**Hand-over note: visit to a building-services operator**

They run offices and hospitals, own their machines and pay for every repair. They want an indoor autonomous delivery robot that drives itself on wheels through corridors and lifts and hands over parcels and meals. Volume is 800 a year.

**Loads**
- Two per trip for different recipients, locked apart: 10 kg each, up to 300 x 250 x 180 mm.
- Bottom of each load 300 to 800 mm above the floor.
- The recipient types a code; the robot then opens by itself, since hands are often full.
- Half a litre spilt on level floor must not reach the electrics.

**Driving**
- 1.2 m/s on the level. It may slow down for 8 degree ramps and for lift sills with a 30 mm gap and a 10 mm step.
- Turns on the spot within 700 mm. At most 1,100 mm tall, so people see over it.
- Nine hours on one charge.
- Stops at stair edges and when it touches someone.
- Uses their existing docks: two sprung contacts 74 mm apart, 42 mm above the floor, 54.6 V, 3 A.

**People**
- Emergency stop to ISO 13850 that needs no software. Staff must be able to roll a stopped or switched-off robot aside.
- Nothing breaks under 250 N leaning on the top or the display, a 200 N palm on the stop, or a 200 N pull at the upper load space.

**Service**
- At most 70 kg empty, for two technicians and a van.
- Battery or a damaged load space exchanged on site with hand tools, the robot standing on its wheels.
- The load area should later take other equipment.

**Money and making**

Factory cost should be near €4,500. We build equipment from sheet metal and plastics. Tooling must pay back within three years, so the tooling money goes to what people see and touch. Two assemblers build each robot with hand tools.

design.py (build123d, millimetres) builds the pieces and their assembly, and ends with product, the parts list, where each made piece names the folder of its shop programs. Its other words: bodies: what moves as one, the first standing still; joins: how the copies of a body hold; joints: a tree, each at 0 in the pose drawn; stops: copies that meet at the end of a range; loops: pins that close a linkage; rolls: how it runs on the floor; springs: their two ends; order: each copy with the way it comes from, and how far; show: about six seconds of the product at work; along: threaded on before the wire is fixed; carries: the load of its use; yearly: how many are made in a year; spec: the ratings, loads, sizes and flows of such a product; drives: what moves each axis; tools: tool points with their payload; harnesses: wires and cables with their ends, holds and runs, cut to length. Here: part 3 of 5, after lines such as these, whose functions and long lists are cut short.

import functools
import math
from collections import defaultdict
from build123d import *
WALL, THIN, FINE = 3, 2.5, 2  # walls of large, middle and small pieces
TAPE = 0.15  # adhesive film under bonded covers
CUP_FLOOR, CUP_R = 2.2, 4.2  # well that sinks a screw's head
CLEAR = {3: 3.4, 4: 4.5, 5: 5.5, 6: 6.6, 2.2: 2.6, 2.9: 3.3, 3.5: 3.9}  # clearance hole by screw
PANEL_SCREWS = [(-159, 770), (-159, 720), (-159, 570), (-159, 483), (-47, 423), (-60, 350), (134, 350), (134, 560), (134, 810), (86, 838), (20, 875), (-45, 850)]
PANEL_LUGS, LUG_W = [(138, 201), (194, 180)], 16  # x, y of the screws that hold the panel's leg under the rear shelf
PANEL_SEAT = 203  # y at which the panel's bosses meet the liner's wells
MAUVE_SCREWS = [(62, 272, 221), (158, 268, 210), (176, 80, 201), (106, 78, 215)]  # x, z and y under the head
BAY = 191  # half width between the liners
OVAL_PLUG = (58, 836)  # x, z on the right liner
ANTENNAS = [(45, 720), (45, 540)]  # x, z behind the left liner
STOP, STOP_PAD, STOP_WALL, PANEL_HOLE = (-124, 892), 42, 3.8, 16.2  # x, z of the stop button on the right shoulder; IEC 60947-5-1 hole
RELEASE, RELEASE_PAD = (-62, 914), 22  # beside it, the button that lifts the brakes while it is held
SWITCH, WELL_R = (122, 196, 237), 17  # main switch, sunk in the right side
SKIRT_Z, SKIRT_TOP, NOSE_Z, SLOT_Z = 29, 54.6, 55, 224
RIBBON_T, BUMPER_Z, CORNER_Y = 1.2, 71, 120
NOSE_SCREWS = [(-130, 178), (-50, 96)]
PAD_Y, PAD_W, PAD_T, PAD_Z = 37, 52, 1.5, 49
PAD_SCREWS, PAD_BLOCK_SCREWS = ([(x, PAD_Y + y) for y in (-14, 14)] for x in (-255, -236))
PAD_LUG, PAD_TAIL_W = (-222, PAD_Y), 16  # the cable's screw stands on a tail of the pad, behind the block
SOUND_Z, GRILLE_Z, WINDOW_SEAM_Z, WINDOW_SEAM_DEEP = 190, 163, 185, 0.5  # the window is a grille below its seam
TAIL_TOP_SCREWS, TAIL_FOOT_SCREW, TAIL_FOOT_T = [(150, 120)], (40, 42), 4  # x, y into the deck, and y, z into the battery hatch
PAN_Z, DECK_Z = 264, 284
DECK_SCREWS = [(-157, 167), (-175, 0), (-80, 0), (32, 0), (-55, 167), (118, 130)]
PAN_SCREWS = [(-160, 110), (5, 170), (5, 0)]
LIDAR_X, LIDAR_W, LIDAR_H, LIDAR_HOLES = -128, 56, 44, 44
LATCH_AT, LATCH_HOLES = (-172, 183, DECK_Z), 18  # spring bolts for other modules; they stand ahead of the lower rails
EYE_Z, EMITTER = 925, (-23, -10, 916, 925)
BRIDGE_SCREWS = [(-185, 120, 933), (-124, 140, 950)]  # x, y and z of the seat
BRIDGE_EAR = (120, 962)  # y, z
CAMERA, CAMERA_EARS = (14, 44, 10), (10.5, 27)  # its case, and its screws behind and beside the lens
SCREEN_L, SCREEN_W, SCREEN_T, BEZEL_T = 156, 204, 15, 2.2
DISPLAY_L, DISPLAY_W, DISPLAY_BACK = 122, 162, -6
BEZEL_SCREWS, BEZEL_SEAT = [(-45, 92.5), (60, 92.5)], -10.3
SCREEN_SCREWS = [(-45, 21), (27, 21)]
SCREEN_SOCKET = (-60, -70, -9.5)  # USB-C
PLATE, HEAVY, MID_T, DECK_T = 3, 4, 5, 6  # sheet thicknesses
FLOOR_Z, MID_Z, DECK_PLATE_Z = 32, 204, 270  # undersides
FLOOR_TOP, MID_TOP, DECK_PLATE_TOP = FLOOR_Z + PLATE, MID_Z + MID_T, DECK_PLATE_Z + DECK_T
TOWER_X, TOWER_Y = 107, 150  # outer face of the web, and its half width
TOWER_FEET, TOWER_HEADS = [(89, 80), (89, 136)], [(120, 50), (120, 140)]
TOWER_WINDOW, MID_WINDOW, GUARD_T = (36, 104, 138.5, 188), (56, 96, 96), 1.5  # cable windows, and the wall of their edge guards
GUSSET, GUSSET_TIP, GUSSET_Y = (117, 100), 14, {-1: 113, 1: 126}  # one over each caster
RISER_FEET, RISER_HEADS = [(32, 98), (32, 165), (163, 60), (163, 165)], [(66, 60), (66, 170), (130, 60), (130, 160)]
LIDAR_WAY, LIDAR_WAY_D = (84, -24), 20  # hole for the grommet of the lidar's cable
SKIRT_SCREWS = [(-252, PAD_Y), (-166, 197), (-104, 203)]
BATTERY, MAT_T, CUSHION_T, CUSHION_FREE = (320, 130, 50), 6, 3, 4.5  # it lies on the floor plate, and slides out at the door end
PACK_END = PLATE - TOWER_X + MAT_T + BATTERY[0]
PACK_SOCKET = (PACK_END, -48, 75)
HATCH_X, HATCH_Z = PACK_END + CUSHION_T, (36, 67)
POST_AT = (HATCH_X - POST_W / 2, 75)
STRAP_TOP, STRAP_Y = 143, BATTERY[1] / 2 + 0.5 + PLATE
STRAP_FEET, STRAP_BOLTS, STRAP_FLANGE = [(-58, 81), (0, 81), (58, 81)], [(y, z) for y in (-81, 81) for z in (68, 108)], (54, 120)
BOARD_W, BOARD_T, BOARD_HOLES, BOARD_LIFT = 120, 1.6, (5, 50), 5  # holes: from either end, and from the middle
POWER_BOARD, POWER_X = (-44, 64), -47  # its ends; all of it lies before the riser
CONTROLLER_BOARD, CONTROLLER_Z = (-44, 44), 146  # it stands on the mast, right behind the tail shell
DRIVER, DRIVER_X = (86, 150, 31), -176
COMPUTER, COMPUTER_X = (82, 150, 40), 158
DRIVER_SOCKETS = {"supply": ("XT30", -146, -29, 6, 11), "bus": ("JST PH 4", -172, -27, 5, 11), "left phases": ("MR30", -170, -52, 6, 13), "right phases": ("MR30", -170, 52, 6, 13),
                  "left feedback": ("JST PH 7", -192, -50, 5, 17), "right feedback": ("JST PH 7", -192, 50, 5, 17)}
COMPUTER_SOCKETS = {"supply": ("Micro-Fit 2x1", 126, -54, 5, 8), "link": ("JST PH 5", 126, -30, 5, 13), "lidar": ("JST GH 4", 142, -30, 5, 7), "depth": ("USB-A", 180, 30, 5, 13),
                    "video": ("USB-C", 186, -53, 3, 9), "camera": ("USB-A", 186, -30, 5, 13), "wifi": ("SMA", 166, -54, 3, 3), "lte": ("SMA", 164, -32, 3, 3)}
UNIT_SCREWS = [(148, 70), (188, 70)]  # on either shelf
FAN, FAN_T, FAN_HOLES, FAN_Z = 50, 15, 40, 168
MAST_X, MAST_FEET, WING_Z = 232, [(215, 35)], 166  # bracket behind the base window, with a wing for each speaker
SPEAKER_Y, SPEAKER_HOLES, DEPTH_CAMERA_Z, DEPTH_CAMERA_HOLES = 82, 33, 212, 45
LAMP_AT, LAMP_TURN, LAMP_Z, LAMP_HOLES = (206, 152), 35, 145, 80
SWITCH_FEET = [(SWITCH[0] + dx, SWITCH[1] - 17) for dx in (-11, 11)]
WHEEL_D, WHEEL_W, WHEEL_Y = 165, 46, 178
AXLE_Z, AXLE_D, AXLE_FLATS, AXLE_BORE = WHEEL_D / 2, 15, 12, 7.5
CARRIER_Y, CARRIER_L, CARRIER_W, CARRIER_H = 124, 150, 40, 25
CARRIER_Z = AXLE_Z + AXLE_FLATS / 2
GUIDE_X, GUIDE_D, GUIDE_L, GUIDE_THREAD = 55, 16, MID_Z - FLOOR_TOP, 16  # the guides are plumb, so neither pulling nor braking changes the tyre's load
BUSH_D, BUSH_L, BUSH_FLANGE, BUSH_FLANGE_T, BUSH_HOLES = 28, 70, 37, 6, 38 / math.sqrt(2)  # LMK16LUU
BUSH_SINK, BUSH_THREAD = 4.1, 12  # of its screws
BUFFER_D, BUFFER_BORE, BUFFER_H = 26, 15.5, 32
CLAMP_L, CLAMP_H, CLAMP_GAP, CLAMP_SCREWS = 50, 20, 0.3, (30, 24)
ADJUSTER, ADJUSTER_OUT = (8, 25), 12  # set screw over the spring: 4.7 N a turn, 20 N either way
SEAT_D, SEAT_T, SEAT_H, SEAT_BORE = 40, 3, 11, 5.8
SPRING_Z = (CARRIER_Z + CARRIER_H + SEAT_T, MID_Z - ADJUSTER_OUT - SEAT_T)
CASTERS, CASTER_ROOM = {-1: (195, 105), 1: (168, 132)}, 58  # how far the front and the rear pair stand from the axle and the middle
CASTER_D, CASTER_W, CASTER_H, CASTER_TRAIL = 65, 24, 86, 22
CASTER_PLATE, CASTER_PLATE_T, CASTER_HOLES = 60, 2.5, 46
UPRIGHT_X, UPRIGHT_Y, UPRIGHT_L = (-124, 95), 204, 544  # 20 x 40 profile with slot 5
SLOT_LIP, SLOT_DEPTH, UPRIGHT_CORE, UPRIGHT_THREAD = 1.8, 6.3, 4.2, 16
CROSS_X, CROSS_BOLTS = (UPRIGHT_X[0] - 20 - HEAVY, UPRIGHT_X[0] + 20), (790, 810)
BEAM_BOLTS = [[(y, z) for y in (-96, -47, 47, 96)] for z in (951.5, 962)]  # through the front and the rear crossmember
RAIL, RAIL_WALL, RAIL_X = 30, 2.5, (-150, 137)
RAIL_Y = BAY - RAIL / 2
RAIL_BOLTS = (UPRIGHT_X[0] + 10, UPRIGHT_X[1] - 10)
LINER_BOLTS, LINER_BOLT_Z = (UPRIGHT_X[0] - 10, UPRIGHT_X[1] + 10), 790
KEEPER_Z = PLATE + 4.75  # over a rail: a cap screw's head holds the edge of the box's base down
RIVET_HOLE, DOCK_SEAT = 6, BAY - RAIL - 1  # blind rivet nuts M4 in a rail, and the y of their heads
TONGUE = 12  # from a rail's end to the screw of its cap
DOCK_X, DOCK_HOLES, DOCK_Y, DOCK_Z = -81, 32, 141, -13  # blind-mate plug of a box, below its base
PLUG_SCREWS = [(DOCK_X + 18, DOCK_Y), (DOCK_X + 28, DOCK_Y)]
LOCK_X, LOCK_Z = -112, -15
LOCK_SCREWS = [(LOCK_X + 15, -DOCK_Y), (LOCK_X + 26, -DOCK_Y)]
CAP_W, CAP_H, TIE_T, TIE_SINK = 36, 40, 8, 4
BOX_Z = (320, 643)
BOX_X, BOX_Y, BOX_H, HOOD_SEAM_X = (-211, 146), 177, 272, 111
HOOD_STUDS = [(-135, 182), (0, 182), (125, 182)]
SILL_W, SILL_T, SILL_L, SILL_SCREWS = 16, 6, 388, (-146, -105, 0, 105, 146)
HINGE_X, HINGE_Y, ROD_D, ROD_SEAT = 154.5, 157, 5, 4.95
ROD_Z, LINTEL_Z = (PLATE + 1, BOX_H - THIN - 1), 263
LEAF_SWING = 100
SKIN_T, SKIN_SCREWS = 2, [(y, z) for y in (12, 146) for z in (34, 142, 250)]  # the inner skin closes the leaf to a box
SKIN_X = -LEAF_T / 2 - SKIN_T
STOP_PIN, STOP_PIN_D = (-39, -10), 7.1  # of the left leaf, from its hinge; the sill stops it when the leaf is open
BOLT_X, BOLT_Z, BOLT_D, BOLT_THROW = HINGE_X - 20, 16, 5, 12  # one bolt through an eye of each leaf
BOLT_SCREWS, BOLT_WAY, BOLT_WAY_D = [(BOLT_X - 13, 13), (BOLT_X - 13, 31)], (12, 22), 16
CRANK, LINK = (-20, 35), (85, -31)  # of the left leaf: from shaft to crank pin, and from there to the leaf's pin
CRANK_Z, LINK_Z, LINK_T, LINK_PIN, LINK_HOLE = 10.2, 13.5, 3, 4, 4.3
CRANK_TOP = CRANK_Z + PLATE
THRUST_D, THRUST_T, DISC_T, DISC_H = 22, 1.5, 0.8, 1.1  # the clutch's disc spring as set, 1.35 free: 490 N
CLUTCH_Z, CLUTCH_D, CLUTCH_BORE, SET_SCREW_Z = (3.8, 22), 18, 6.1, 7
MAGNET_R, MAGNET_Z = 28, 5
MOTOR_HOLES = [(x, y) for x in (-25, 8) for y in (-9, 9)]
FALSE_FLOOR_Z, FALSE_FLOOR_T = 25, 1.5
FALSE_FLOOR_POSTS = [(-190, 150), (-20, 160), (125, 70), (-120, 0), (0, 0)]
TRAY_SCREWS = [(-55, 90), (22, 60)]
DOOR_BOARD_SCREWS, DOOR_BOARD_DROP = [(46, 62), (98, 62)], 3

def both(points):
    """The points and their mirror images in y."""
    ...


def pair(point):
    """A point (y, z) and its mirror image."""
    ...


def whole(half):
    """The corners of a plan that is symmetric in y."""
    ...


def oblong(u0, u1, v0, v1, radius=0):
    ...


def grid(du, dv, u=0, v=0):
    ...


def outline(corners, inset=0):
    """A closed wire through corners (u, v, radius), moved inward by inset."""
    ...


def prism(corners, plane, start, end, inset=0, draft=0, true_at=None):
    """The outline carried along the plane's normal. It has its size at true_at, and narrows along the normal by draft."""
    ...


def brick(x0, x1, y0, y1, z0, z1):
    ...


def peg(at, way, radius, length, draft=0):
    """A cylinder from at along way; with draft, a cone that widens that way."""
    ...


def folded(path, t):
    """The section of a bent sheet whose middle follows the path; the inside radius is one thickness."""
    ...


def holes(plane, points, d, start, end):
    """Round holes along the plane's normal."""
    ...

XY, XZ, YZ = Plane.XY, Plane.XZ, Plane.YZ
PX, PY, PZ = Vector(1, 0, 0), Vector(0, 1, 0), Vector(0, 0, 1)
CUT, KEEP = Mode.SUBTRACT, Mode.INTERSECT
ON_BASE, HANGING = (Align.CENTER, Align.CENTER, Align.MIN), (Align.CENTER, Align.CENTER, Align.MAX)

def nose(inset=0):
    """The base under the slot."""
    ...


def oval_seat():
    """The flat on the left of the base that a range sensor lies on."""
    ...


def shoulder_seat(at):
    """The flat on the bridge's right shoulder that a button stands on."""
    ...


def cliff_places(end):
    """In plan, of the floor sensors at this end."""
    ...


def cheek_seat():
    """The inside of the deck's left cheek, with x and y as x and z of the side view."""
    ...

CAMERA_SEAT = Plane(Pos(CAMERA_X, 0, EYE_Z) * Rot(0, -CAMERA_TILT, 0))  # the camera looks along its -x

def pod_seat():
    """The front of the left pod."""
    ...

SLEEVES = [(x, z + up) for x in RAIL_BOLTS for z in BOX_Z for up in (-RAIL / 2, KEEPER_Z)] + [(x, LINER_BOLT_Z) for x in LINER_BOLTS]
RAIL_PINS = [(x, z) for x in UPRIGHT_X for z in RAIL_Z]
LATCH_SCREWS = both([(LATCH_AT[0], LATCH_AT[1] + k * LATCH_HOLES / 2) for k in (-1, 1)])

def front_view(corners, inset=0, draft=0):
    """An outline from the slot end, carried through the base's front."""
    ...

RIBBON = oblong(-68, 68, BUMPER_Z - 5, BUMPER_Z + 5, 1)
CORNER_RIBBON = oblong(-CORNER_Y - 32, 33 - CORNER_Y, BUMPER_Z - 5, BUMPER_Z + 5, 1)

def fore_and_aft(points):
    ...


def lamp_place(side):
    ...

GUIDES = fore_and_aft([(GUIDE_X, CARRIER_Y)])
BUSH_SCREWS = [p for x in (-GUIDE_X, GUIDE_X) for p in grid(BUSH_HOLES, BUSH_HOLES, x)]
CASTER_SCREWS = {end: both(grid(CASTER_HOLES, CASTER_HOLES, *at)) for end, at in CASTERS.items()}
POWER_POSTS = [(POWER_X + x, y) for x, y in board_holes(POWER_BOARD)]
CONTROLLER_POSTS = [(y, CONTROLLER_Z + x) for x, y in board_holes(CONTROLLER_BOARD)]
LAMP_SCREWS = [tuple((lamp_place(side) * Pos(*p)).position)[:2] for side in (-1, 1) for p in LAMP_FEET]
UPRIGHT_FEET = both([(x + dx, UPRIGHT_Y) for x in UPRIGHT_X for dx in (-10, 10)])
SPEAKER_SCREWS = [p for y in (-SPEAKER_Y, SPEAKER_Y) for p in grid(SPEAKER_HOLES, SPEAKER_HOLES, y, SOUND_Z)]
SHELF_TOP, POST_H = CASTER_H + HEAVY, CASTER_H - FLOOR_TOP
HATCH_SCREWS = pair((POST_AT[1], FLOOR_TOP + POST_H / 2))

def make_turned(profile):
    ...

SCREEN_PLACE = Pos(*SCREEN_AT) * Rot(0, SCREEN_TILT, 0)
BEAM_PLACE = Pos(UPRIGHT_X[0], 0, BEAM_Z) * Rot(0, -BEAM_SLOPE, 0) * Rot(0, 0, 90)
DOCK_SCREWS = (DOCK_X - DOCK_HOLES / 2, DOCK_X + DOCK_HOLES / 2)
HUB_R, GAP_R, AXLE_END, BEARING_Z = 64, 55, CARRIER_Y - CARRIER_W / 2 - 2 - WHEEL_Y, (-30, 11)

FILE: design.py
def make_tyre():
    with BuildPart() as tyre:
        with BuildSketch(XZ):
            add(Face(outline([(HUB_R, -WHEEL_W / 2), (WHEEL_D / 2, -WHEEL_W / 2, 7), (WHEEL_D / 2, WHEEL_W / 2, 7), (HUB_R, WHEEL_W / 2)])))
            with Locations(*[(WHEEL_D / 2, z) for z in (-12, -4, 4, 12)]):
                Rectangle(4, 2, mode=CUT)  # tread
        revolve()
    return tyre.part


CASTER_AXLE = Vector(CASTER_TRAIL, 0, CASTER_D / 2 - CASTER_H)
CROWN_Z, CASTER_HUB = -CASTER_PLATE_T - 8, 28


def make_caster_plate():
    with BuildPart() as plate:
        with BuildSketch():
            RectangleRounded(CASTER_PLATE, CASTER_PLATE, 6)
            with GridLocations(CASTER_HOLES, CASTER_HOLES, 2, 2):
                Circle(3.2, mode=CUT)
        extrude(amount=-CASTER_PLATE_T)
        add(make_turned([(0, -1), (15, -1), (19, -6.3), (4, -6.3), (4, CROWN_Z - 2.2), (6, CROWN_Z - 2.2), (4, CROWN_Z - 4), (0, CROWN_Z - 4)]))  # race and king pin
    return plate.part


def make_caster_fork():
    with BuildPart() as fork:
        with BuildSketch(YZ):
            y = CASTER_HUB / 2 + 1
            add(folded([(-y, -CASTER_H), (-y, CROWN_Z - 1), (y, CROWN_Z - 1), (y, -CASTER_H)], 2))
        extrude(amount=CASTER_D, both=True)
        add(prism([(-21, 0), (-21, CROWN_Z - 8, 5), (CASTER_TRAIL - 4, CASTER_AXLE.Z - 8, 7), (CASTER_TRAIL + 10, CASTER_AXLE.Z - 8, 7), (21, CROWN_Z - 8, 5), (21, 0)], XZ, -20, 20), mode=KEEP)
        with Locations((0, 0, CROWN_Z)):
            Cone(21, 19, 4, align=ON_BASE)  # lower race
            Cylinder(4.1, 20, mode=CUT)
        with Locations(Location(CASTER_AXLE, (90, 0, 0))):
            Cylinder(3, CASTER_HUB + 4)
        for side in (-1, 1):  # bolt head and nut
            with BuildSketch(Plane(CASTER_AXLE + PY * side * (y + 1), z_dir=PY * side)):
                RegularPolygon(5, 6, major_radius=False)
            extrude(amount=1.6)
    return fork.part


def make_caster_wheel():
    r, w, hub = CASTER_D / 2, CASTER_W / 2, CASTER_HUB / 2 - 0.2
    return make_turned(whole([(3.1, hub), (8, hub), (8, 5), (22, 5), (24, w), (r, w, 4)]))


def make_gearmotor():
    """Its mounting face lies on z = 0, the motor toward -x."""
    with BuildPart() as motor:
        add(prism(oblong(-31.5, 14.5, -16, 16, 3), XY, -25, 0))
        add([peg((-31.5, 0, -12.5), -PX, 12.2, 31), peg((-62.5, 0, -12.5), -PX, 4.9, 2.4), peg((0, 0, 0), PZ, 5, 0.8)])
        with Locations((-66.5, -8, -12.5), (-66.5, 8, -12.5)):
            Box(8, 0.5, 2.8)  # tags
        add(holes(XY, [(0, 0)], 6.1, -25, 1) + holes(XY, MOTOR_HOLES, 3, -5, 0), mode=CUT)
    return motor.part


def make_gearmotor_shaft():
    with BuildPart() as shaft:
        add(peg((0, 0, -25), PZ, 3, 39))
        chamfer(shaft.edges().filter_by(GeomType.CIRCLE), 0.4)
        add(brick(2.5, 4, -4, 4, 3, 14), mode=CUT)
    return shaft.part


def make_bolt_case():
    with BuildPart() as case:
        add([brick(BOLT_X - 8, BOLT_X + 8, 7, 37, PLATE, PLATE + 18), brick(BOLT_X - 18, BOLT_X, 7, 37, PLATE, PLATE + 1.5)])
        add(peg((BOLT_X, 7, BOLT_Z), PY, BOLT_D / 2 + 0.05, 15 + BOLT_THROW), mode=CUT)
        add(holes(XY, BOLT_SCREWS, CLEAR[3], 0, 10), mode=CUT)
    return case.part


def make_bolt():
    with BuildPart() as bolt:
        add(peg((BOLT_X, -BOLT_THROW / 2, BOLT_Z), PY, BOLT_D / 2, 22 + BOLT_THROW / 2))
        chamfer(bolt.edges().sort_by(Axis.Y)[0], 0.8)
    return bolt.part


def make_battery():
    """Its door end lies on x = 0."""
    (length, width, height), (_, y, z) = BATTERY, PACK_SOCKET
    with BuildPart() as battery:
        with BuildSketch(YZ):
            add(Face(outline(oblong(-width / 2, width / 2, 0, height, 5))))
        extrude(amount=-length)
        chamfer(battery.faces().sort_by(Axis.X)[0].edges(), 2)
        add(prism(oblong(-32, 32, 8, height - 6, 5), YZ, -22, 0) - brick(-5, 0, -32, 32, height - 18, height), mode=CUT)  # sunk handle
        with Locations((0, y, z - FLOOR_TOP)):
            Box(16, 16, 8.2, mode=CUT)  # XT60 socket
        add([peg((0, y + dy, z - FLOOR_TOP), -PX, 2.2, 9) for dy in (-3.6, 3.6)])
    return battery.part


def make_finned_unit(size, x, sockets):
    """A closed electronic unit with two screw flanges; its sockets are in the top, beside the fins."""
    length, width, height = size
    with BuildPart() as unit:
        with Locations((x, 0, SHELF_TOP)):
            Box(length, width, PLATE, align=ON_BASE)
            Box(length, width - 24, height, align=ON_BASE)
        with Locations((x, 0, SHELF_TOP + height)):
            with GridLocations(0, 5, 1, 7):
                Box(length, 3, 16, mode=CUT)
        for _, at_x, at_y, across, along in sockets.values():
            with Locations((at_x, at_y, SHELF_TOP + height)):
                Box(across, along, 12, mode=CUT)
        add(holes(XY, fore_and_aft(UNIT_SCREWS), CLEAR[4], 0, 200), mode=CUT)
    return unit.part


def make_driver():
    return make_finned_unit(DRIVER, DRIVER_X, DRIVER_SOCKETS)

def make_computer():
    return make_finned_unit(COMPUTER, COMPUTER_X, COMPUTER_SOCKETS)


def make_fan():
    with BuildPart() as fan:
        with BuildSketch():
            RectangleRounded(FAN, FAN, 4)
            Circle(23.6, mode=CUT)
            Circle(12.5)
            with GridLocations(FAN_HOLES, FAN_HOLES, 2, 2):
                Circle(2.15, mode=CUT)
        extrude(amount=FAN_T)
        with PolarLocations(18, 3):
            Box(13, 3, 2.2, align=ON_BASE)  # struts
        with Locations((0, 0, 9)):
            with PolarLocations(16.5, 7):
                Box(11, 12, 0.8, rotation=(45, 0, 0))  # blades
    return fan.part


def make_speaker():
    with BuildPart() as speaker:
        with BuildSketch():
            RectangleRounded(40, 40, 3)
            with GridLocations(SPEAKER_HOLES, SPEAKER_HOLES, 2, 2):
                Circle(1.6, mode=CUT)
        extrude(amount=2)
        add(make_turned([(0, 0), (18, 0), (15, -8), (15, -18), (0, -18)]))
        add(make_turned([(0, 2), (17, 2), (6, -4), (0, -2)]), mode=CUT)
    return speaker.part


def make_lidar():
    """Hangs from z = 0."""
    with BuildPart() as lidar:
        with BuildSketch():
            RectangleRounded(LIDAR_W, LIDAR_W, 6)
        extrude(amount=-20)
        Cylinder(LIDAR_W / 2 - 2, LIDAR_H, align=HANGING)
        with BuildSketch(XY.offset(-LIDAR_H)):
            RectangleRounded(LIDAR_W, LIDAR_W, 4)
        extrude(amount=3)
        add(holes(XY, grid(LIDAR_HOLES, LIDAR_HOLES), 3, -7, 0), mode=CUT)
    return lidar.part


SENSOR_T = 7


def make_range_sensor():
    """Its oval face plate lies on z = 0."""
    with BuildPart() as sensor:
        with BuildSketch():
            SlotOverall(39, 17)
        extrude(amount=1.2)
        Box(26, 11, SENSOR_T, align=HANGING)
        add(holes(XY, [(-8, 0), (8, 0)], 5, 0.7, 1.2), mode=CUT)  # sender and receiver
        with Locations((-5, 0, -SENSOR_T), (5, 0, -SENSOR_T)):
            Box(6.6, 4.6, 6, mode=CUT)  # JST GH sockets
    return sensor.part


def make_depth_camera():
    with BuildPart() as camera:
        with BuildSketch(YZ):
            SlotOverall(90, 25)
        extrude(amount=25)
        add(holes(YZ, [(-30, 0), (-8, 0), (30, 0)], 10, 24, 25) + holes(YZ, pair((DEPTH_CAMERA_HOLES / 2, 0)), 3, 0, 6), mode=CUT)
    return camera.part


def make_bridge_camera():
    (length, width, height), (x, y) = CAMERA, CAMERA_EARS
    with BuildPart() as camera:
        add([brick(0, length, -width / 2, width / 2, -height / 2, height / 2), brick(x - 3.5, length, -y - 3.5, y + 3.5, 0, 1)])
        add([peg((0, 0, 0), PX, 3.5, 0.5), brick(0, 0.5, EMITTER[0] + 3, EMITTER[1] - 3, -3, 2), *holes(XY, both([CAMERA_EARS]), CLEAR[2.2], 0, 1)], mode=CUT)  # lens and emitter
    return camera.part


def make_display():
    with BuildPart() as display:
        add(prism(oblong(-DISPLAY_L / 2, DISPLAY_L / 2, -DISPLAY_W / 2, DISPLAY_W / 2, 1), XY, -BEZEL_T, -0.2))
        add(prism(oblong(-DISPLAY_L / 2, DISPLAY_L / 2, -DISPLAY_W / 2, DISPLAY_W / 2), XY, DISPLAY_BACK, -BEZEL_T, -5))
        add(brick(-66, 10, SCREEN_SOCKET[1], -36, -12.5, DISPLAY_BACK))  # its controller
    return display.part


def make_lamp():
    with BuildPart() as lamp:
        add([brick(0, 3, -6, 6, -46, 46), prism(oblong(-5, 5, -34, 34, 3), YZ, 3, 8)])
        add(holes(YZ, [(0, -LAMP_HOLES / 2), (0, LAMP_HOLES / 2)], CLEAR[3], 0, 3), mode=CUT)
    return lamp.part


@functools.cache
def bumper_socket(y):
    """The mouth of a bumper switch's socket, inside the nose shell."""
    return nose().find_intersection_points(Axis((-300, y, BUMPER_Z), PX))[0][0] + PX * 9


def make_bumper_switch(ribbon=RIBBON, y=0):
    with BuildPart() as switch:
        add(front_view(ribbon))
        add(nose(-TAPE), mode=CUT)
        add(brick(-300, bumper_socket(y).X, y - 6, y + 6, BUMPER_Z - 3, BUMPER_Z + 3))
        add(nose(-TAPE - RIBBON_T), mode=KEEP)
    return switch.part


def make_left_corner_switch():
    return make_bumper_switch(CORNER_RIBBON, -CORNER_Y)


def make_right_corner_switch():
    return mirror(make_left_corner_switch(), XZ)


LATCH_Z = 7.5


def make_latch_case():
    """The bolt points along x."""
    with BuildPart() as case:
        Box(28, 11, 4.6, align=ON_BASE)
        add([peg((-14, 0, LATCH_Z), PX, 4.5, 28), *(peg((x, 0, LATCH_Z), PX, 5.3, 6) for x in (-13, 7))])
        add([peg((-14, 0, LATCH_Z), PX, 2.55, 28), brick(-6.5, 6.5, -1.6, 1.6, LATCH_Z, 15), *holes(XY, pair((LATCH_HOLES / 2, 0)), 3, 0, 4.5)], mode=CUT)
    return case.part


def make_latch_bolt():
    with BuildPart() as bolt:
        add([peg((-6, 0, LATCH_Z), PX, 2.5, 28), peg((5, 0, LATCH_Z), PZ, 1.5, 10)])
        with Locations((5, 0, LATCH_Z + 12)):
            Sphere(3.5)
    return bolt.part


def make_oval_plug():
    with BuildPart() as plug:
        with BuildSketch():
            SlotOverall(34, 17)
        extrude(amount=2)
        fillet(plug.faces().sort_by(Axis.Z)[-1].edges(), 1.2)
        with BuildSketch():
            SlotOverall(30, 13)
        extrude(amount=-8)
        add([prism([(side * 6.4, -WALL), (side * 7.2, -WALL), (side * 6.4, -8)], YZ, -4, 4) for side in (-1, 1)])  # catches
    return plug.part


def make_main_switch():
    return make_turned([(0, -24), (7, -24), (7, -12), (8, -12), (8, 0), (9, 0), (9, 12, 1), (6.2, 12), (6.2, 4), (0, 4)])


def make_main_button():
    return make_turned([(0, 4 + SWITCH_TRAVEL), (6.1, 4 + SWITCH_TRAVEL), (6.1, 14.5, 1), (0, 14.5)])


DOCK_FACE, DOCK_FLOAT = DOCK_X + 9, 1.5
DOCK_PINS = [(DOCK_Y, DOCK_Z - 4), (DOCK_Y, DOCK_Z + 4)]


def make_dock_socket():
    """Its insert floats on a springy neck; funnels and the plug's tapered pins catch 2.4 of offset."""
    face, insert = DOCK_FACE - 1, oblong(DOCK_Y - 6, DOCK_Y + 6, DOCK_Z - 8, DOCK_Z + 8)
    with BuildPart() as socket:
        add(brick(DOCK_X - 10, face, DOCK_Y - 10, DOCK_SEAT, DOCK_Z - 11.5, DOCK_Z + 11.5))
        add(brick(DOCK_X - 22, DOCK_X + 22, DOCK_SEAT - PLATE, DOCK_SEAT, -24, -4))
        add(prism(insert, YZ, face - 16, face, -DOCK_FLOAT), mode=CUT)
        add([prism(insert, YZ, face - 12, face), prism(insert, YZ, face - 16, face, 4.5)])
        add(holes(XZ, [(x, -RAIL / 2) for x in DOCK_SCREWS], CLEAR[4], -170, -150) + holes(YZ, DOCK_PINS, 4.2, face - 11, face), mode=CUT)
        add([peg((face - 1, y, z), PX, 2.1, 1, 45) for y, z in DOCK_PINS], mode=CUT)
        with Locations((DOCK_X, DOCK_SEAT, -RAIL / 2)):
            Box(6, 10, 12.6, mode=CUT)  # JST XH socket
    return socket.part


def make_dock_plug():
    with BuildPart() as plug:
        add(brick(DOCK_FACE, DOCK_FACE + 25, DOCK_Y - 8, DOCK_Y + 8, -22, 0))
        add(holes(YZ, DOCK_PINS, 4, DOCK_FACE - 7, DOCK_FACE) + [peg((DOCK_FACE - 7, y, z), -PX, 2, 3.6, -20) for y, z in DOCK_PINS])  # guide pins
        add(holes(XY, PLUG_SCREWS, 3, -7, 0), mode=CUT)
    return plug.part


STOP_DEEP, STOP_RISE, STOP_TRAVEL, SWITCH_TRAVEL = 16, 22, 5, 2.5


def make_stop_body():
    """Its collar is the yellow ground of the head."""
    return make_turned([(0, -STOP_DEEP), (7.3, -STOP_DEEP), (7.3, -10), (8, -10), (8, 0), (20, 0), (20, 1.5), (11, 2.5), (11, 7.5, 1), (8.2, 7.5), (8.2, 2), (0, 2)])


def make_stop_head():
    return make_turned([(0, 2 + STOP_TRAVEL), (8, 2 + STOP_TRAVEL), (8, 13), (15, 13, 1), (15, STOP_RISE, 6), (0, STOP_RISE)])


def make_release_body():
    return make_turned([(0, -STOP_DEEP), (7.3, -STOP_DEEP), (7.3, -10), (8, -10), (8, 0), (9, 0), (9, 2, 1), (6.2, 2), (6.2, -6), (0, -6)])


def make_release_button():
    """Flush in its bezel, so that no wall presses it."""
    return make_turned([(0, SWITCH_TRAVEL - 6), (6.1, SWITCH_TRAVEL - 6), (6.1, 2, 0.6), (0, 2)])


MOUNT_H = 3.2


def make_tie_mount():
    with BuildPart() as mount:
        Box(12.5, 12.5, 1, align=ON_BASE)
        Box(7, 6, MOUNT_H, align=ON_BASE)
        add(brick(-1.8, 1.8, -4, 4, 1, 2.3), mode=CUT)
    return mount.part


def make_antenna():
    with BuildPart() as antenna:
        Box(70, 16, 0.8, align=ON_BASE)
        add(brick(-35, -29, -2, 2, 0, 4))
    return antenna.part


# ---------------------------------------------------------------- where each copy goes, and in which order

PLACES, BODIES = defaultdict(list), defaultdict(list, chassis=[])
JOINS, JOINTS, STOPS, LOOPS, SPRINGS, DRIVES, ROLLING = [], [], [], [], [], [], []
SIDES = {-1: "left", 1: "right"}
# Under "glue" the magnets have epoxy and the leaves' skins methacrylate; all else is on acrylic adhesive tape
# Under "press" the standoffs, studs and nuts are clinched into their sheet


def put(piece, *places, body=None, join=None):
    """Places copies of a piece and gives their names. join: (copy, kind)."""
    names = []
    for place in places or [Location()]:
        PLACES[piece].append(place)
        names.append(f"{piece}-{len(PLACES[piece])}")
    if body:
        BODIES[body] += names
    if join:
        JOINS.extend([name, *join] for name in names)
    return names


def facing(at, out, along=None):
    """A place at this point with its z along out, and its x along the given way."""
    return Plane(at, x_dir=along, z_dir=out).location


def step(copies, way=None, travel=100):
    return {"put": copies} if way is None else {"put": copies, "from": list(way), "travel": travel}


def group(name, steps, way=None, travel=100):
    return [{"group": name, "steps": steps}, step([f"@{name}"], way, travel)]


def screw_in(piece, points, out, travel=40, body=None):
    """The step that drives screws whose heads bear at these points."""
    return step(put(piece, *(facing(at, out) for at in points), body=body), out, travel)


WASHERS = {3: (7, 3.2, 0.5), 5: (10, 5.3, 1)}
LARGE_WASHER, SPRING_WASHER = (15, 5.3, 1), (7.6, 4.1, 0.9)


def on_washers(piece, d, points, out, travel=40):
    """The steps for screws or nuts whose washers lie at these points."""
    return [screw_in(f"Washer M{d}", points, out, travel), screw_in(piece, [Vector(at) + out * WASHERS[d][2] for at in points], out, travel)]


def clinch(d, host, points, out):
    """Nuts on the face that looks along out; their screws come from the other side."""
    return step(put(f"Clinch nut M{d}", *(facing(at, out) for at in points), join=(host, "press")), out, 15)


def at_z(points, z):
    return [(p[0], p[1], z) for p in points]


def at_x(points, x):
    return [(x, y, z) for y, z in points]


def handed(piece, side):
    return f"{SIDES[side].capitalize()} {piece}"


def on_side(plane, side):
    """The place of a plane of the left side, or of its mirror image."""
    origin, out, along = (Vector(v.X, -side * v.Y, v.Z) for v in (plane.origin, plane.z_dir, plane.x_dir))
    return facing(origin, out, along), out


def hinge(name, on, at, axis, **more):
    JOINTS.append({"name": name, "type": "hinge", "on": on, "moves": name, "at": list(at), "axis": list(axis), **more})


def push_button(name, seat, travel):
    JOINTS.append({"name": name, "type": "slide", "on": "chassis", "moves": name, "at": list(seat.origin), "axis": list(-seat.z_dir), "range": [0, travel]})


def suspension(side):
    body, y = f"{SIDES[side]} carrier", side * CARRIER_Y
    guides, top, bush_z = [(x, y) for x in (-GUIDE_X, GUIDE_X)], CARRIER_Z + CARRIER_H, CARRIER_Z - BUSH_FLANGE_T
    rods, bushes = put("Guide rod", *map(Pos, at_z(guides, FLOOR_TOP))), put("Guide bush", *map(Pos, at_z(guides, CARRIER_Z)), body=body)
    lower, upper = ([put("Buffer", Pos(at), join=(rod, "press"))[0] for rod, at in zip(rods, at_z(guides, z))] for z in (FLOOR_TOP, MID_Z - BUFFER_H))
    travel = [FLOOR_TOP + BUFFER_H - bush_z, MID_Z - BUFFER_H - BUSH_L - bush_z]
    JOINTS.append({"name": body, "type": "slide", "on": "chassis", "moves": body, "at": [GUIDE_X, y, top], "axis": list(PZ), "range": travel})
    STOPS.extend({"joint": body, "at": at, "between": [bushes[0], buffers[0]]} for at, buffers in zip(travel, (lower, upper)))
    SPRINGS.append({"copy": f"Spring-{1 + (side > 0)}", "from": [body, [0, y, SPRING_Z[0]]], "to": ["chassis", [0, y, SPRING_Z[1]]]})
    return [step(rods, PZ), screw_in("Screw M6x16", at_z(guides, FLOOR_Z), -PZ), step(lower, PZ, 180),
            *group(body, [step(put("Wheel carrier", Pos(0, y, CARRIER_Z), body=body)), step(bushes, -PZ),
                          screw_in("Cap screw M4x12", [(x, y + dy, bush_z + BUSH_SINK) for x, dy in BUSH_SCREWS], -PZ, body=body),
                          step(put("Spring seat", Pos(0, y, top), body=body), PZ), screw_in("Screw M5x20", [(0, y, top + SEAT_H)], PZ, body=body)], PZ, 180),
            step(upper, PZ)]


def drive_wheel(side):
    carrier, body, centre = f"{SIDES[side]} carrier", f"{SIDES[side]} wheel", (0, side * WHEEL_Y, AXLE_Z)
    place = facing(centre, PY * side, PX)
    stator, rotor, tyre = put("Hub stator", place, body=carrier), put("Hub rotor", place, body=body), put("Tyre", place, body=body)
    brake = put("Hub brake", place, body=carrier)  # 6 N m; 84 kg on 8 degrees pulls with 4.7
    bearings = put("Hub bearing", *(place * Pos(0, 0, z) for z in BEARING_Z), body=body)
    hinge(body, carrier, centre, -PY)
    DRIVES.append({"joint": body, "by": stator + rotor, "rated": 5.5, "peak": 15, "speed": 834, "brake": True})  # 1.2 m/s, and 0.6 on ramps and sills; 84 kg on 8 degrees asks 5.5 N m
    ROLLING.append([body, *tyre])
    return [step(stator + brake + rotor + tyre + bearings, PY * side, 150),
            step(put("Axle clamp", Pos(0, side * CARRIER_Y, CARRIER_Z - CLAMP_GAP), body=carrier), -PZ),
            screw_in("Cap screw M6x35", at_z(grid(*CLAMP_SCREWS, 0, side * CARRIER_Y), CARRIER_Z - CLAMP_GAP - CLAMP_H), -PZ, 110, body=carrier)]


def tower_with_casters(end):
    name, turn = "rear" if end > 0 else "front", Rot(0, 0, 90 - 90 * end)
    shelf, tower = (put(piece, turn) for piece in (("Caster shelf", "Rear tower") if end > 0 else ("Front caster shelf", "Tower")))
    gussets, inner = put("Gusset", *(turn * Pos(TOWER_X, side * GUSSET_Y[end], SHELF_TOP) for side in SIDES), join=(shelf[0], "weld")), end * (TOWER_X - PLATE)
    JOINS.extend([piece, tower[0], "weld"] for piece in shelf + gussets)  # MAG fillets of 3

    def here(points, z):
        return [(end * x, y, z) for x, y in points]

    steps = [*group(f"{name} weldment", [step(tower), step(shelf, PX * end), step(gussets, PX * end)]),
             clinch(6, shelf[0], here(CASTER_SCREWS[end], SHELF_TOP), PZ),
             clinch(5, tower[0], here(both(TOWER_FEET), FLOOR_TOP + PLATE), PZ), clinch(5, tower[0], here(both(TOWER_HEADS), MID_Z - PLATE), -PZ)]
    guards = [step(put("Tower guard", *(facing((inner + end * PLATE / 2, side * sum(TOWER_WINDOW[:2]) / 2, z), out, PY) for side in SIDES), join=(tower[0], "clamp")), out, 15)
              for z, out in zip(TOWER_WINDOW[2:], (PZ, -PZ))]  # on the sills and lintels of both windows
    for side in SIDES:
        swivel, top = f"{name} {SIDES[side]} swivel", Vector(end * CASTERS[end][0], side * CASTERS[end][1], CASTER_H)
        roll = f"{name} {SIDES[side]} caster"
        trailing = Pos(top) * Rot(0, 0, 180)
        axle = (trailing * Pos(CASTER_AXLE)).position
        wheel = put("Caster wheel", facing(axle, PY), body=roll)
        steps.append(step(put("Caster plate", Pos(top)) + put("Caster fork", trailing, body=swivel) + wheel, -PZ))
        hinge(swivel, "chassis", top, PZ)
        hinge(roll, swivel, axle, -PY)
        ROLLING.append([roll, *wheel])
    fitting = floor_sensors(end, shelf[0], CASTER_H) if end > 0 else step(put("Battery pad", facing((inner, 0, 65), PX, PZ), join=(tower[0], "glue")), PX)
    return [*group(f"{name} tower", [*steps, screw_in("Screw M6x12", here(CASTER_SCREWS[end], CASTER_H - CASTER_PLATE_T), -PZ, 100),
                                     *guards, fitting], PX if end > 0 else PZ, 220),
            screw_in("Screw M5x8", here(both(TOWER_FEET), FLOOR_Z), -PZ)]


def floor_sensors(end, host, z):
    return step(put("Range sensor", *(Pos(0, 0, z) * place * Rot(180, 0, 0) for place in cliff_places(end)), join=(host, "glue")), -PZ)


def charging_pad(side):
    """The cable's lug is clamped between metal only, under a spring washer."""
    place = Pos(0, side * PAD_Y)
    pad, lug = put("Charging pad", place), Vector(PAD_LUG[0], side * PAD_LUG[1], PAD_Z)
    return group(f"{SIDES[side]} pad", [
        step(pad), clinch(4, pad[0], [lug], -PZ), step(put("Pad block", place), PY), screw_in("Screw M4x12", [(x, side * y, PAD_Z + PAD_T) for x, y in PAD_SCREWS], PZ),
        screw_in("Spring washer M4", [lug + PZ * PAD_T], PZ), screw_in("Screw M4x8", [lug + PZ * (PAD_T + SPRING_WASHER[2])], PZ)], PZ)


def standoffs(piece, host, points, out):
    return step(put(piece, *(facing(at, out) for at in points), join=(host, "press")), -out, 40)


def chassis():
    board_z = STRAP_TOP + BOARD_LIFT
    return [
        step(put("Floor plate")),
        clinch(4, "Floor plate-1", at_z(both(SKIRT_SCREWS), FLOOR_TOP), PZ), floor_sensors(-1, "Floor plate-1", FLOOR_Z),
        *charging_pad(-1), *charging_pad(1), screw_in("Screw M4x12", at_z(both(PAD_BLOCK_SCREWS), FLOOR_Z), -PZ),
        *tower_with_casters(-1),
        *group("strap", [step(put("Battery strap")), standoffs("Standoff M3x8", "Battery strap-1", at_z(POWER_POSTS, STRAP_TOP - PLATE), PZ),
                         clinch(5, "Battery strap-1", at_z(both(STRAP_FEET), FLOOR_TOP + PLATE), PZ),
                         *(clinch(5, "Battery strap-1", at_x(STRAP_BOLTS, end * (TOWER_X - 2 * PLATE)), -PX * end) for end in CASTERS)], PX, 350),
        *tower_with_casters(1), *(screw_in("Screw M5x10", at_x(STRAP_BOLTS, end * TOWER_X), PX * end, 140) for end in CASTERS),
        screw_in("Screw M5x8", at_z(both(STRAP_FEET), FLOOR_Z), -PZ),
        *suspension(-1), *suspension(1),
        step(put("Power board", Pos(POWER_X, 0, board_z)), PZ), screw_in("Screw M3x6", at_z(POWER_POSTS, board_z + BOARD_T), PZ, 70),
        step(put("Fan", facing((-TOWER_X, 0, FAN_Z), -PX, PY)), -PX, 200), *on_washers("Screw M3x20", 3, at_x(grid(FAN_HOLES, FAN_HOLES, 0, FAN_Z), -TOWER_X - FAN_T), -PX),
        step(put("Motor driver"), -PX, 160), step(put("Computer"), PX, 160),
        screw_in("Screw M4x8", at_z(fore_and_aft(UNIT_SCREWS), SHELF_TOP + PLATE), PZ, 130),
        step(put("Hatch post", *map(Pos, at_z(both([POST_AT]), FLOOR_TOP + POST_H / 2))), PX),
        screw_in("Screw M5x10", at_z(both([POST_AT]), FLOOR_Z), -PZ), screw_in("Screw M5x12", at_z(both([POST_AT]), SHELF_TOP), PZ),
        *group("mast", [
            step(put("Mast")), standoffs("Standoff M3x8", "Mast-1", at_x(CONTROLLER_POSTS, MAST_X - PLATE), PX),
            step(put("Speaker", *(facing((MAST_X, side * SPEAKER_Y, SOUND_Z), PX, PY) for side in SIDES)), PX),
            screw_in("Screw M3x6", at_x(SPEAKER_SCREWS, MAST_X + 2), PX), step(put("Depth camera", Pos(MAST_X, 0, DEPTH_CAMERA_Z)), PX),
            screw_in("Screw M3x8", at_x(pair((DEPTH_CAMERA_HOLES / 2, DEPTH_CAMERA_Z)), MAST_X - PLATE), -PX)], PZ, 150),
        screw_in("Screw M4x6", at_z(both(MAST_FEET), SHELF_TOP + PLATE), PZ, 150),  # they end inside the shelf, over the battery
        step(put("Controller board", facing((MAST_X + BOARD_LIFT, 0, CONTROLLER_Z), PX, PZ)), PX), screw_in("Screw M3x6", at_x(CONTROLLER_POSTS, MAST_X + BOARD_LIFT + BOARD_T), PX)]


def battery_and_tail():
    """Changed with the robot on its wheels: the tail shell uncovers the pack's plug and the controller, and the hatch frees the pack."""
    back, cushion = HATCH_X + HEAVY, facing((HATCH_X, 0, HATCH_Z[1] - 9), -PX, PZ)
    return [step(put("Battery", Pos(PACK_END, 0, FLOOR_TOP)), PX, 380),
            *group("hatch", [step(put("Battery hatch")), step(put("Battery cushion", cushion, join=("Battery hatch-1", "glue")), -PX)], PX),
            screw_in("Screw M4x12", at_x(HATCH_SCREWS, back), PX),
            *group("tail", [step(put("Tail shell")), step(put("Base window", join=("Tail shell-1", "glue")), PX)], PX, 160),
            screw_in("Screw M4x10", at_z(both(TAIL_TOP_SCREWS), DECK_Z + 1), PZ), screw_in("Screw M4x8", at_x(pair(TAIL_FOOT_SCREW), back + TAIL_FOOT_T), PX)]


def lamp(side):
    place = lamp_place(side)
    out = Plane(place).x_dir
    return group(f"{SIDES[side]} lamp", [
        step(put("Lamp bracket", place)), step(put("Lamp", place * Pos(PLATE, 0, LAMP_Z)), out),
        screw_in("Screw M3x6", [(place * Pos(PLATE + 3, 0, LAMP_Z + k * LAMP_HOLES / 2)).position for k in (-1, 1)], out)], PZ, 150)


def upper_chassis():
    seats = both([(0, CARRIER_Y)])
    guards = [((MID_WINDOW[1], -34), -PX), *(((sum(MID_WINDOW[:2]) / 2 - 2, side * MID_WINDOW[2]), -PY * side) for side in SIDES)]
    switch = facing(SWITCH, PY, PX)
    push_button("main button", Plane(switch), SWITCH_TRAVEL)
    return [
        step(put("Spring", *map(Pos, at_z(seats, SPRING_Z[0]))), PZ), step(put("Spring seat", *(facing(at, -PZ) for at in at_z(seats, MID_Z - ADJUSTER_OUT))), PZ),
        *group("mid plate", [
            step(put("Mid plate")), *(step(put("Plate guard", facing((*at, MID_Z + MID_T / 2), out, out.cross(PZ)), join=("Mid plate-1", "clamp")), out, 15) for at, out in guards),
            screw_in("Adjuster", at_z(seats, MID_Z - ADJUSTER_OUT), PZ), screw_in("Adjuster nut", at_z(seats, MID_Z), -PZ)], PZ, 130),
        screw_in("Screw M5x10", at_z(fore_and_aft(TOWER_HEADS), MID_TOP), PZ), screw_in("Screw M6x16", at_z(GUIDES, MID_TOP), PZ),
        *drive_wheel(-1), *drive_wheel(1), *lamp(-1), *lamp(1),
        step(put("Switch bracket"), PZ), screw_in("Screw M4x8", at_z(LAMP_SCREWS + SWITCH_FEET, MID_TOP + PLATE), PZ, 60),
        step(put("Main switch", switch) + put("Main switch button", switch, body="main button"), PY), step(put("Main switch nut", switch * Pos(0, 0, -PLATE - 3)), -PY),
        *group("riser", [step(put("Riser")), clinch(5, "Riser-1", at_z(both(RISER_HEADS), DECK_PLATE_Z - PLATE), -PZ), step(put("Lidar grommet", Pos(*LIDAR_WAY, DECK_PLATE_Z)), PZ)], PZ),
        screw_in("Screw M5x8", at_z(both(RISER_FEET), MID_TOP + PLATE), PZ, 70)]


def upright(x, side):
    """An upright with its slot nuts, slid in from the top."""
    y = side * UPRIGHT_Y
    nuts = [facing((slot, y - side * (10 - SLOT_LIP), z), -PY * side, PZ) for slot, z in SLEEVES if abs(slot - x) == 10]
    if x < 0:
        nuts += [facing((x + k * (20 - SLOT_LIP), y, z), PX * k, -PZ) for z in CROSS_BOLTS for k in (-1, 1)]
    return [step(put("Upright", Pos(x, y, DECK_PLATE_TOP)), PZ), *(step(put("Slot nut", nut), PZ, UPRIGHT_L) for nut in nuts)]


def deck_cover():
    steps = [step(put("Deck cover"))]
    for at in both([LATCH_AT]):
        place = facing(at, PZ, (0, -at[1], 0))
        steps.append(step(put("Latch case", place) + put("Latch bolt", place), PZ))
    return group("deck cover", [*steps, screw_in("Screw M3x6", at_z(LATCH_SCREWS, LATCH_AT[2] - THIN), -PZ)], PZ, 600)


def deck_pan():
    windows = [on_side(cheek_seat().offset(-FINE / 2), side) for side in SIDES]
    return group("deck pan", [step(put("Deck pan")), *(step(put("Cheek window", place * Rot(90 + 90 * side, 0, 0), join=("Deck pan-1", "glue")), -out)
                                                       for side, (place, out) in zip(SIDES, windows))], -PZ, 170)


def deck_and_uprights():
    return [
        *group("deck", [
            step(put("Deck plate")), standoffs("Standoff M4x12", "Deck plate-1", at_z(both(TAIL_TOP_SCREWS), DECK_PLATE_Z), PZ),
            *(each for x in UPRIGHT_X for side in SIDES for each in upright(x, side)), screw_in("Screw M5x16", at_z(UPRIGHT_FEET, DECK_PLATE_Z), -PZ),
            step(put("Lidar", Pos(LIDAR_X, 0, DECK_PLATE_Z)), -PZ), screw_in("Screw M3x12", at_z(grid(LIDAR_HOLES, LIDAR_HOLES, LIDAR_X), DECK_PLATE_TOP), PZ),
            *deck_pan(), screw_in("Screw M4x8", at_z(both(PAN_SCREWS), DECK_PLATE_Z - CUP_FLOOR), -PZ)], PZ),
        screw_in("Screw M5x12", at_z(both(RISER_HEADS), DECK_PLATE_TOP), PZ),
        *deck_cover(), screw_in("Screw M4x8", at_z(both(DECK_SCREWS), DECK_PLATE_TOP + CUP_FLOOR), PZ)]


def bridge():
    up = Plane(SCREEN_PLACE).z_dir
    bolts = [(side * UPRIGHT_Y, z) for side in SIDES for z in CROSS_BOLTS]

    def on_screen(points, z):
        return [(SCREEN_PLACE * Pos(at)).position for at in at_z(both(points), z)]

    return [
        *group("screen frame", [
            *group("screen weldment", [step(put("Rear crossmember")), step(put("Screen bracket", SCREEN_PLACE, join=("Rear crossmember-1", "weld")), PX)]),  # TIG fillets of 2.5
            step(put("Screen beam", BEAM_PLACE), -PX), screw_in("Screw M5x16", at_x(BEAM_BOLTS[1], CROSS_X[1] + HEAVY), PX)], PZ),
        *on_washers("Screw M5x10", 5, at_x(bolts, CROSS_X[1] + HEAVY), PX),
        *group("screen", [
            step(put("Screen housing", SCREEN_PLACE)), step(put("Display", SCREEN_PLACE), up), step(put("Screen bezel", SCREEN_PLACE), up),
            screw_in("Tapping screw 2.9x9.5", on_screen(BEZEL_SCREWS, BEZEL_SEAT - CUP_FLOOR), -up)], up),
        screw_in("Tapping screw 2.9x9.5", on_screen(SCREEN_SCREWS, -SCREEN_T - PLATE), -up),
        step(put("Front crossmember"), PZ, 220), *on_washers("Screw M5x10", 5, at_x(bolts, CROSS_X[0]), -PX), screw_in("Screw M5x16", at_x(BEAM_BOLTS[0], CROSS_X[0]), -PX),
        {"group": "bridge liner", "steps": [
            step(put("Bridge liner")), step(put("Bridge camera", CAMERA_SEAT.location), PZ),
            screw_in("Tapping screw 2.2x6.5", [CAMERA_SEAT.from_local_coords(at) for at in both([(*CAMERA_EARS, 1)])], CAMERA_SEAT.z_dir),
            step(put("Bridge window", join=("Bridge liner-1", "glue")), -PX)]},
        {"put": ["@bridge liner"], "path": [[0, 0, -130], [-330, 0, 0]]},
        screw_in("Screw M4x8", at_x(pair(BRIDGE_EAR), CROSS_X[1] - THIN), -PX)]


def liner_and_rails(side):
    inward, y = -PY * side, side * RAIL_Y
    liner = put(handed("liner", side))
    pins = [put("Rail pin", facing((x, side * (UPRIGHT_Y + 10), z), inward), join=(f"Upright-{1 + (side > 0) + 2 * (x > 0)}", "press"))[0] for x, z in RAIL_PINS]
    tops = [Vector(x, side * BAY, LINER_BOLT_Z) for x in LINER_BOLTS]
    steps = [step(pins, inward), step(liner, inward), screw_in("Liner sleeve", [(x, side * (BAY + WALL), z) for x, z in SLEEVES], inward),
             screw_in("Large washer M5", tops, inward), screw_in("Screw M5x10", [at + inward * LARGE_WASHER[2] for at in tops], inward)]
    if side > 0:
        steps.append(step(put("Oval plug", facing((OVAL_PLUG[0], BAY, OVAL_PLUG[1]), inward, PX), join=(liner[0], "snap")), inward))
    else:
        steps.append(step(put("Antenna", *(facing((x, -BAY - WALL, z), -PY, PZ) for x, z in ANTENNAS), join=(liner[0], "glue")), -PY))
    for z in BOX_Z:
        middle = z - RAIL / 2
        rail = put("Rail", Pos(0, y, middle) * Rot(90 + 90 * side, 0, 0))
        parts = [step(rail), step(put("Rivet nut", *(facing((x, side * (BAY - RAIL), middle), inward) for x in DOCK_SCREWS), join=(rail[0], "stake")), inward)]
        if z == BOX_Z[0]:
            parts.append(step(put("Rail plug", facing((RAIL_X[0], y, middle), -PX, PY), join=(rail[0], "press")), -PX))
        else:
            pod, (seat, out) = put(handed("sensor pod", side)), on_side(pod_seat(), side)
            parts += [step(pod, -PX), step(put("Range sensor", seat, join=(pod[0], "glue")), out), step(put("Rail cap", Pos(0, RAIL_Y + y)), PX),
                      screw_in("Tapping screw 3.5x13", [(x, y, z - RAIL) for x in (RAIL_X[0] + TONGUE, RAIL_X[1] - TONGUE)], -PZ)]
        steps += [*group(f"{SIDES[side]} rail {z}", parts, inward), *on_washers("Screw M5x12", 5, [(x, side * (BAY - RAIL_WALL), middle) for x in RAIL_BOLTS], inward, 60),
                  screw_in("Cap screw M5x8", [(x, side * BAY, z + KEEPER_Z) for x in RAIL_BOLTS], inward)]
    for z in BOX_Z:
        steps += [step(put("Dock socket" if side > 0 else "Rail angle", Pos(0, 0, z)), inward),
                  screw_in("Screw M4x16", [(x, side * (DOCK_SEAT - PLATE), z - RAIL / 2) for x in DOCK_SCREWS], inward, 90)]
    return steps


def side_panel(side):
    out, panel = PY * side, put(handed("side panel", side))
    return [*group(f"{SIDES[side]} panel", [
        step(panel), step(put(handed("corner cover", side)), out), screw_in("Tapping screw 2.9x9.5", [(x, side * y, z) for x, z, y in MAUVE_SCREWS], -out),
        step(put(handed("lamp lens", side), join=(panel[0], "glue")), out)], out, 180),
        screw_in("Tapping screw 3.5x9.5", [(x, side * (PANEL_SEAT - CUP_FLOOR), z) for x, z in PANEL_SCREWS], -out),
        screw_in("Screw M4x8", [(x, side * y, CASTER_H - WALL) for x, y in PANEL_LUGS], -PZ, 100)]

def covers():
    bonded, tie_z = ("Nose shell-1", "glue"), BOX_Z[1] - CAP_H
    ovals, stop, release = [on_side(oval_seat(), side) for side in SIDES], shoulder_seat(STOP), shoulder_seat(RELEASE)
    push_button("stop button", stop, STOP_TRAVEL)
    push_button("release button", release, SWITCH_TRAVEL)
    return [
        *group("bridge cover", [
            step(put("Bridge cover")), step(put("Stop button body", stop.location) + put("Stop button head", stop.location, body="stop button"), stop.z_dir),
            step(put("Stop button nut", stop.offset(-STOP_WALL - 4).location), -stop.z_dir),
            step(put("Brake release", release.location) + put("Brake release button", release.location, body="release button"), release.z_dir),
            step(put("Brake release nut", release.offset(-STOP_WALL - 3).location), -release.z_dir)], PZ, 220),
        screw_in("Tapping screw 3.5x9.5", [(x, y, z - CUP_FLOOR) for x, y, z in both(BRIDGE_SCREWS)], -PZ),
        step(put("Tie bar", facing((HINGE_X, 0, tie_z), -PZ, PY)), PX), screw_in("Tapping screw 3.5x13", both([(HINGE_X, RAIL_Y, tie_z - TIE_T + TIE_SINK)]), -PZ),
        *group("nose", [
            step(put("Nose shell")), *(step(put("Range sensor", seat, join=bonded), out) for seat, out in ovals),
            *(step(put(handed("wheel cover", side), join=bonded), PY * side) for side in SIDES),
            step(put("Bumper switch", join=bonded), -PX), step(put("Bumper", join=bonded), -PX),
            *(step(put(handed(piece, side), join=bonded), -PX) for side in SIDES for piece in ("corner switch", "corner bumper"))], -PX, 400),
        screw_in("Tapping screw 3.5x13", at_z(both(NOSE_SCREWS), MID_Z), -PZ, 220),
        step(put("Skirt"), -PZ), screw_in("Screw M4x8", at_z(both(SKIRT_SCREWS), SKIRT_Z), -PZ),
        *side_panel(-1), *side_panel(1)]


def door(level, z, side):
    """One leaf with its drive: the steps for the gearmotor and crank, and those for the leaf and link."""
    crank_body, link_body, leaf_body = (f"{level} {SIDES[side]} {part}" for part in ("door", "link", "leaf"))
    throw, reach = Vector(CRANK[0], -side * CRANK[1]), Vector(LINK[0], -side * LINK[1])
    pivot = Vector(HINGE_X, side * HINGE_Y, z)
    shaft_at = pivot - reach
    turned = facing(shaft_at, PZ, throw)
    motor, shaft = put("Gearmotor", Pos(shaft_at)), put("Gearmotor shaft", turned * Rot(0, 0, 180), body=crank_body)
    hub, leaf = put("Clutch hub", turned * Rot(0, 0, 180), body=crank_body), put(handed("leaf", side), Pos(pivot), body=leaf_body)
    crank = put("Crank", turned * Pos(0, 0, CRANK_Z), body=crank_body)
    hinge(crank_body, "chassis", shaft_at, PZ * side, range=[0, LEAF_SWING], after={f"{level} bolt": BOLT_THROW})
    hinge(link_body, crank_body, shaft_at + throw + PZ * (LINK_Z + LINK_T / 2), PZ * side)
    hinge(leaf_body, "chassis", pivot + PZ * BOX_H / 2, PZ * side)
    LOOPS.append({"between": [link_body, leaf_body], "at": list(pivot + throw + PZ * (LINK_Z + LINK_T / 2)), "axis": list(PZ)})
    DRIVES.append({"joint": crank_body, "by": motor + shaft, "rated": 1, "peak": 1.3, "speed": 48, "brake": True})
    drive = [step(motor + shaft, -PZ), screw_in("Screw M3x6", [shaft_at + Vector(x, y, PLATE) for x, y in MOTOR_HOLES], PZ),
             *group(f"{crank_body} crank", [
                 step(hub), step(crank, PZ),
                 *(step(put(piece, turned * Pos(0, 0, CRANK_TOP + up) * Rot(0, 0, 180), body=crank_body), PZ, 30)
                   for piece, up in (("Thrust washer", 0), ("Disc spring", THRUST_T), ("Clutch nut", THRUST_T + DISC_H))),
                 step(put("Magnet", turned * Pos(MAGNET_R, 0, MAGNET_Z), body=crank_body, join=(crank[0], "glue")), -PZ)], PZ),
             screw_in("Set screw", [(turned * Pos(-8.5, 0, SET_SCREW_Z)).position], -throw.normalized(), 15, body=crank_body)]
    skin = put(handed("leaf skin", side), Pos(pivot), body=leaf_body, join=(leaf[0], "glue"))
    post_at, clinched = pivot + throw + PZ * (CRANK_TOP - SKIN_T), {"body": leaf_body, "join": (skin[0], "press")}
    stop_pin = put("Standoff M4x8", facing(pivot + Vector(STOP_PIN[0], -side * STOP_PIN[1], CRANK_TOP), -PZ), **clinched)
    STOPS.append({"joint": crank_body, "at": LEAF_SWING, "between": [stop_pin[0], f"Sill-{len(PLACES['Sill'])}"]})
    hang = [*group(leaf_body, [
        step(leaf), step(put("Hinge rod", Pos(pivot + PZ * ROD_Z[0]), body=leaf_body, join=(leaf[0], "press")), PZ, 300),
        *group(f"{leaf_body} skin", [step(skin), step(stop_pin, PZ, 30), step(put("Standoff M3x6", Pos(post_at), **clinched), -PZ, 30)], -PX),
        screw_in("Tapping screw 2.9x9.5", [pivot + Vector(SKIN_X, -side * y, up) for y, up in SKIN_SCREWS], -PX, body=leaf_body),
        step(put("Link", facing(shaft_at + throw + PZ * LINK_Z, PZ, reach), body=link_body), PZ, 30), screw_in("Screw M3x6", [post_at + PZ * 6], PZ, body=leaf_body)], PZ),
        step(put("Crank pin", Pos(shaft_at + throw + PZ * (CRANK_Z + PLATE)), body=crank_body), PZ)]
    return drive, hang


def cargo_box(level, z):
    """Built and cycled on the bench, then slid under its keepers on to its plug, and held with one screw."""
    here, bolt = Pos(0, 0, z), f"{level} bolt"
    lock = put("Bolt case", here) + put("Bolt", here, body=bolt)
    JOINTS.append({"name": bolt, "type": "slide", "on": "chassis", "moves": bolt, "at": [BOLT_X, 0, z + BOLT_Z], "axis": list(PY), "range": [0, BOLT_THROW]})
    DRIVES.append({"joint": bolt, "by": lock, "rated": 0.8, "peak": 8, "speed": 200, "brake": False})  # its own spring shoots it, so a box stays locked without power
    base, sill, hood = put("Box base", here), put("Sill", facing((HINGE_X, 0, z + PLATE), PZ, PY)), put("Box hood", here)
    pivots, angle = both([(HINGE_X, HINGE_Y)]), put("Lock angle", here)
    (left_drive, left_leaf), (right_drive, right_leaf) = door(level, z, -1), door(level, z, 1)
    return [*group(f"{level} box", [
        step(base), standoffs("Standoff M3x25", base[0], at_z(both(FALSE_FLOOR_POSTS), z), PZ),
        standoffs("Standoff M3x6", base[0], at_z(both(DOOR_BOARD_SCREWS), z + PLATE), -PZ), standoffs("Stud M3x12", base[0], at_z(both(HOOD_STUDS), z), PZ),
        clinch(3, base[0], at_z(BOLT_SCREWS, z), -PZ), step(put("Bolt grommet", Pos(*BOLT_WAY, z + PLATE)), PZ),
        step(sill, PZ), screw_in("Screw M4x8", [(HINGE_X, y, z) for y in SILL_SCREWS], -PZ),
        step(put("Hinge bush", *(Pos(at) for at in at_z(pivots, z + PLATE + SILL_T)), join=(sill[0], "press")), PZ),
        *left_drive, *right_drive,
        *group(f"{level} lock angle", [step(angle), clinch(4, angle[0], [(LOCK_X + 2 * PLATE, -DOCK_Y, z + LOCK_Z)], PX)], -PZ),
        step(put("Dock plug", here), -PZ), screw_in("Screw M3x8", at_z(PLUG_SCREWS, z + PLATE), PZ), screw_in("Screw M3x6", at_z(LOCK_SCREWS, z + PLATE), PZ),
        step(put("Door board", Pos(0, 0, z - DOOR_BOARD_DROP) * Rot(180, 0, 0)), -PZ),
        screw_in("Screw M3x6", at_z(both(DOOR_BOARD_SCREWS), z - DOOR_BOARD_DROP - BOARD_T), -PZ),
        *left_leaf, *right_leaf, {"put": lock, "path": [[0, BOLT_THROW + 1, 0], [-30, 0, 0], [0, 0, 300]]}, screw_in("Screw M3x6", at_z(BOLT_SCREWS, z + PLATE + 1.5), PZ),
        step(put("Drive tray", here), -PZ), screw_in("Tapping screw 3.5x13", at_z(both(TRAY_SCREWS), z + PLATE), PZ),
        step(put("False floor", here), PZ, 300), screw_in("Screw M3x8", at_z(both(FALSE_FLOOR_POSTS), z + FALSE_FLOOR_Z + FALSE_FLOOR_T), PZ),
        step(put("Cargo tray", here, join=(f"False floor-{len(PLACES['False floor'])}", "rests")), PZ, 300),
        *group(f"{level} hood", [step(hood), step(put("Hinge bush", *(facing(at, -PZ) for at in at_z(pivots, z + LINTEL_Z)), join=(hood[0], "press")), -PZ)], PZ, 300),
        *on_washers("Lock nut M3", 3, at_z(both(HOOD_STUDS), z + PLATE + WALL), PZ, 300)], PX, 520),
        screw_in("Screw M4x8", [(LOCK_X, -DOCK_Y, z + LOCK_Z)], -PX, 140)]


ORDER = [*chassis(), *upper_chassis(), *deck_and_uprights(), *bridge(), *liner_and_rails(-1), *liner_and_rails(1), *covers(), *battery_and_tail(),
         *cargo_box("lower", BOX_Z[0]), *cargo_box("upper", BOX_Z[1])]
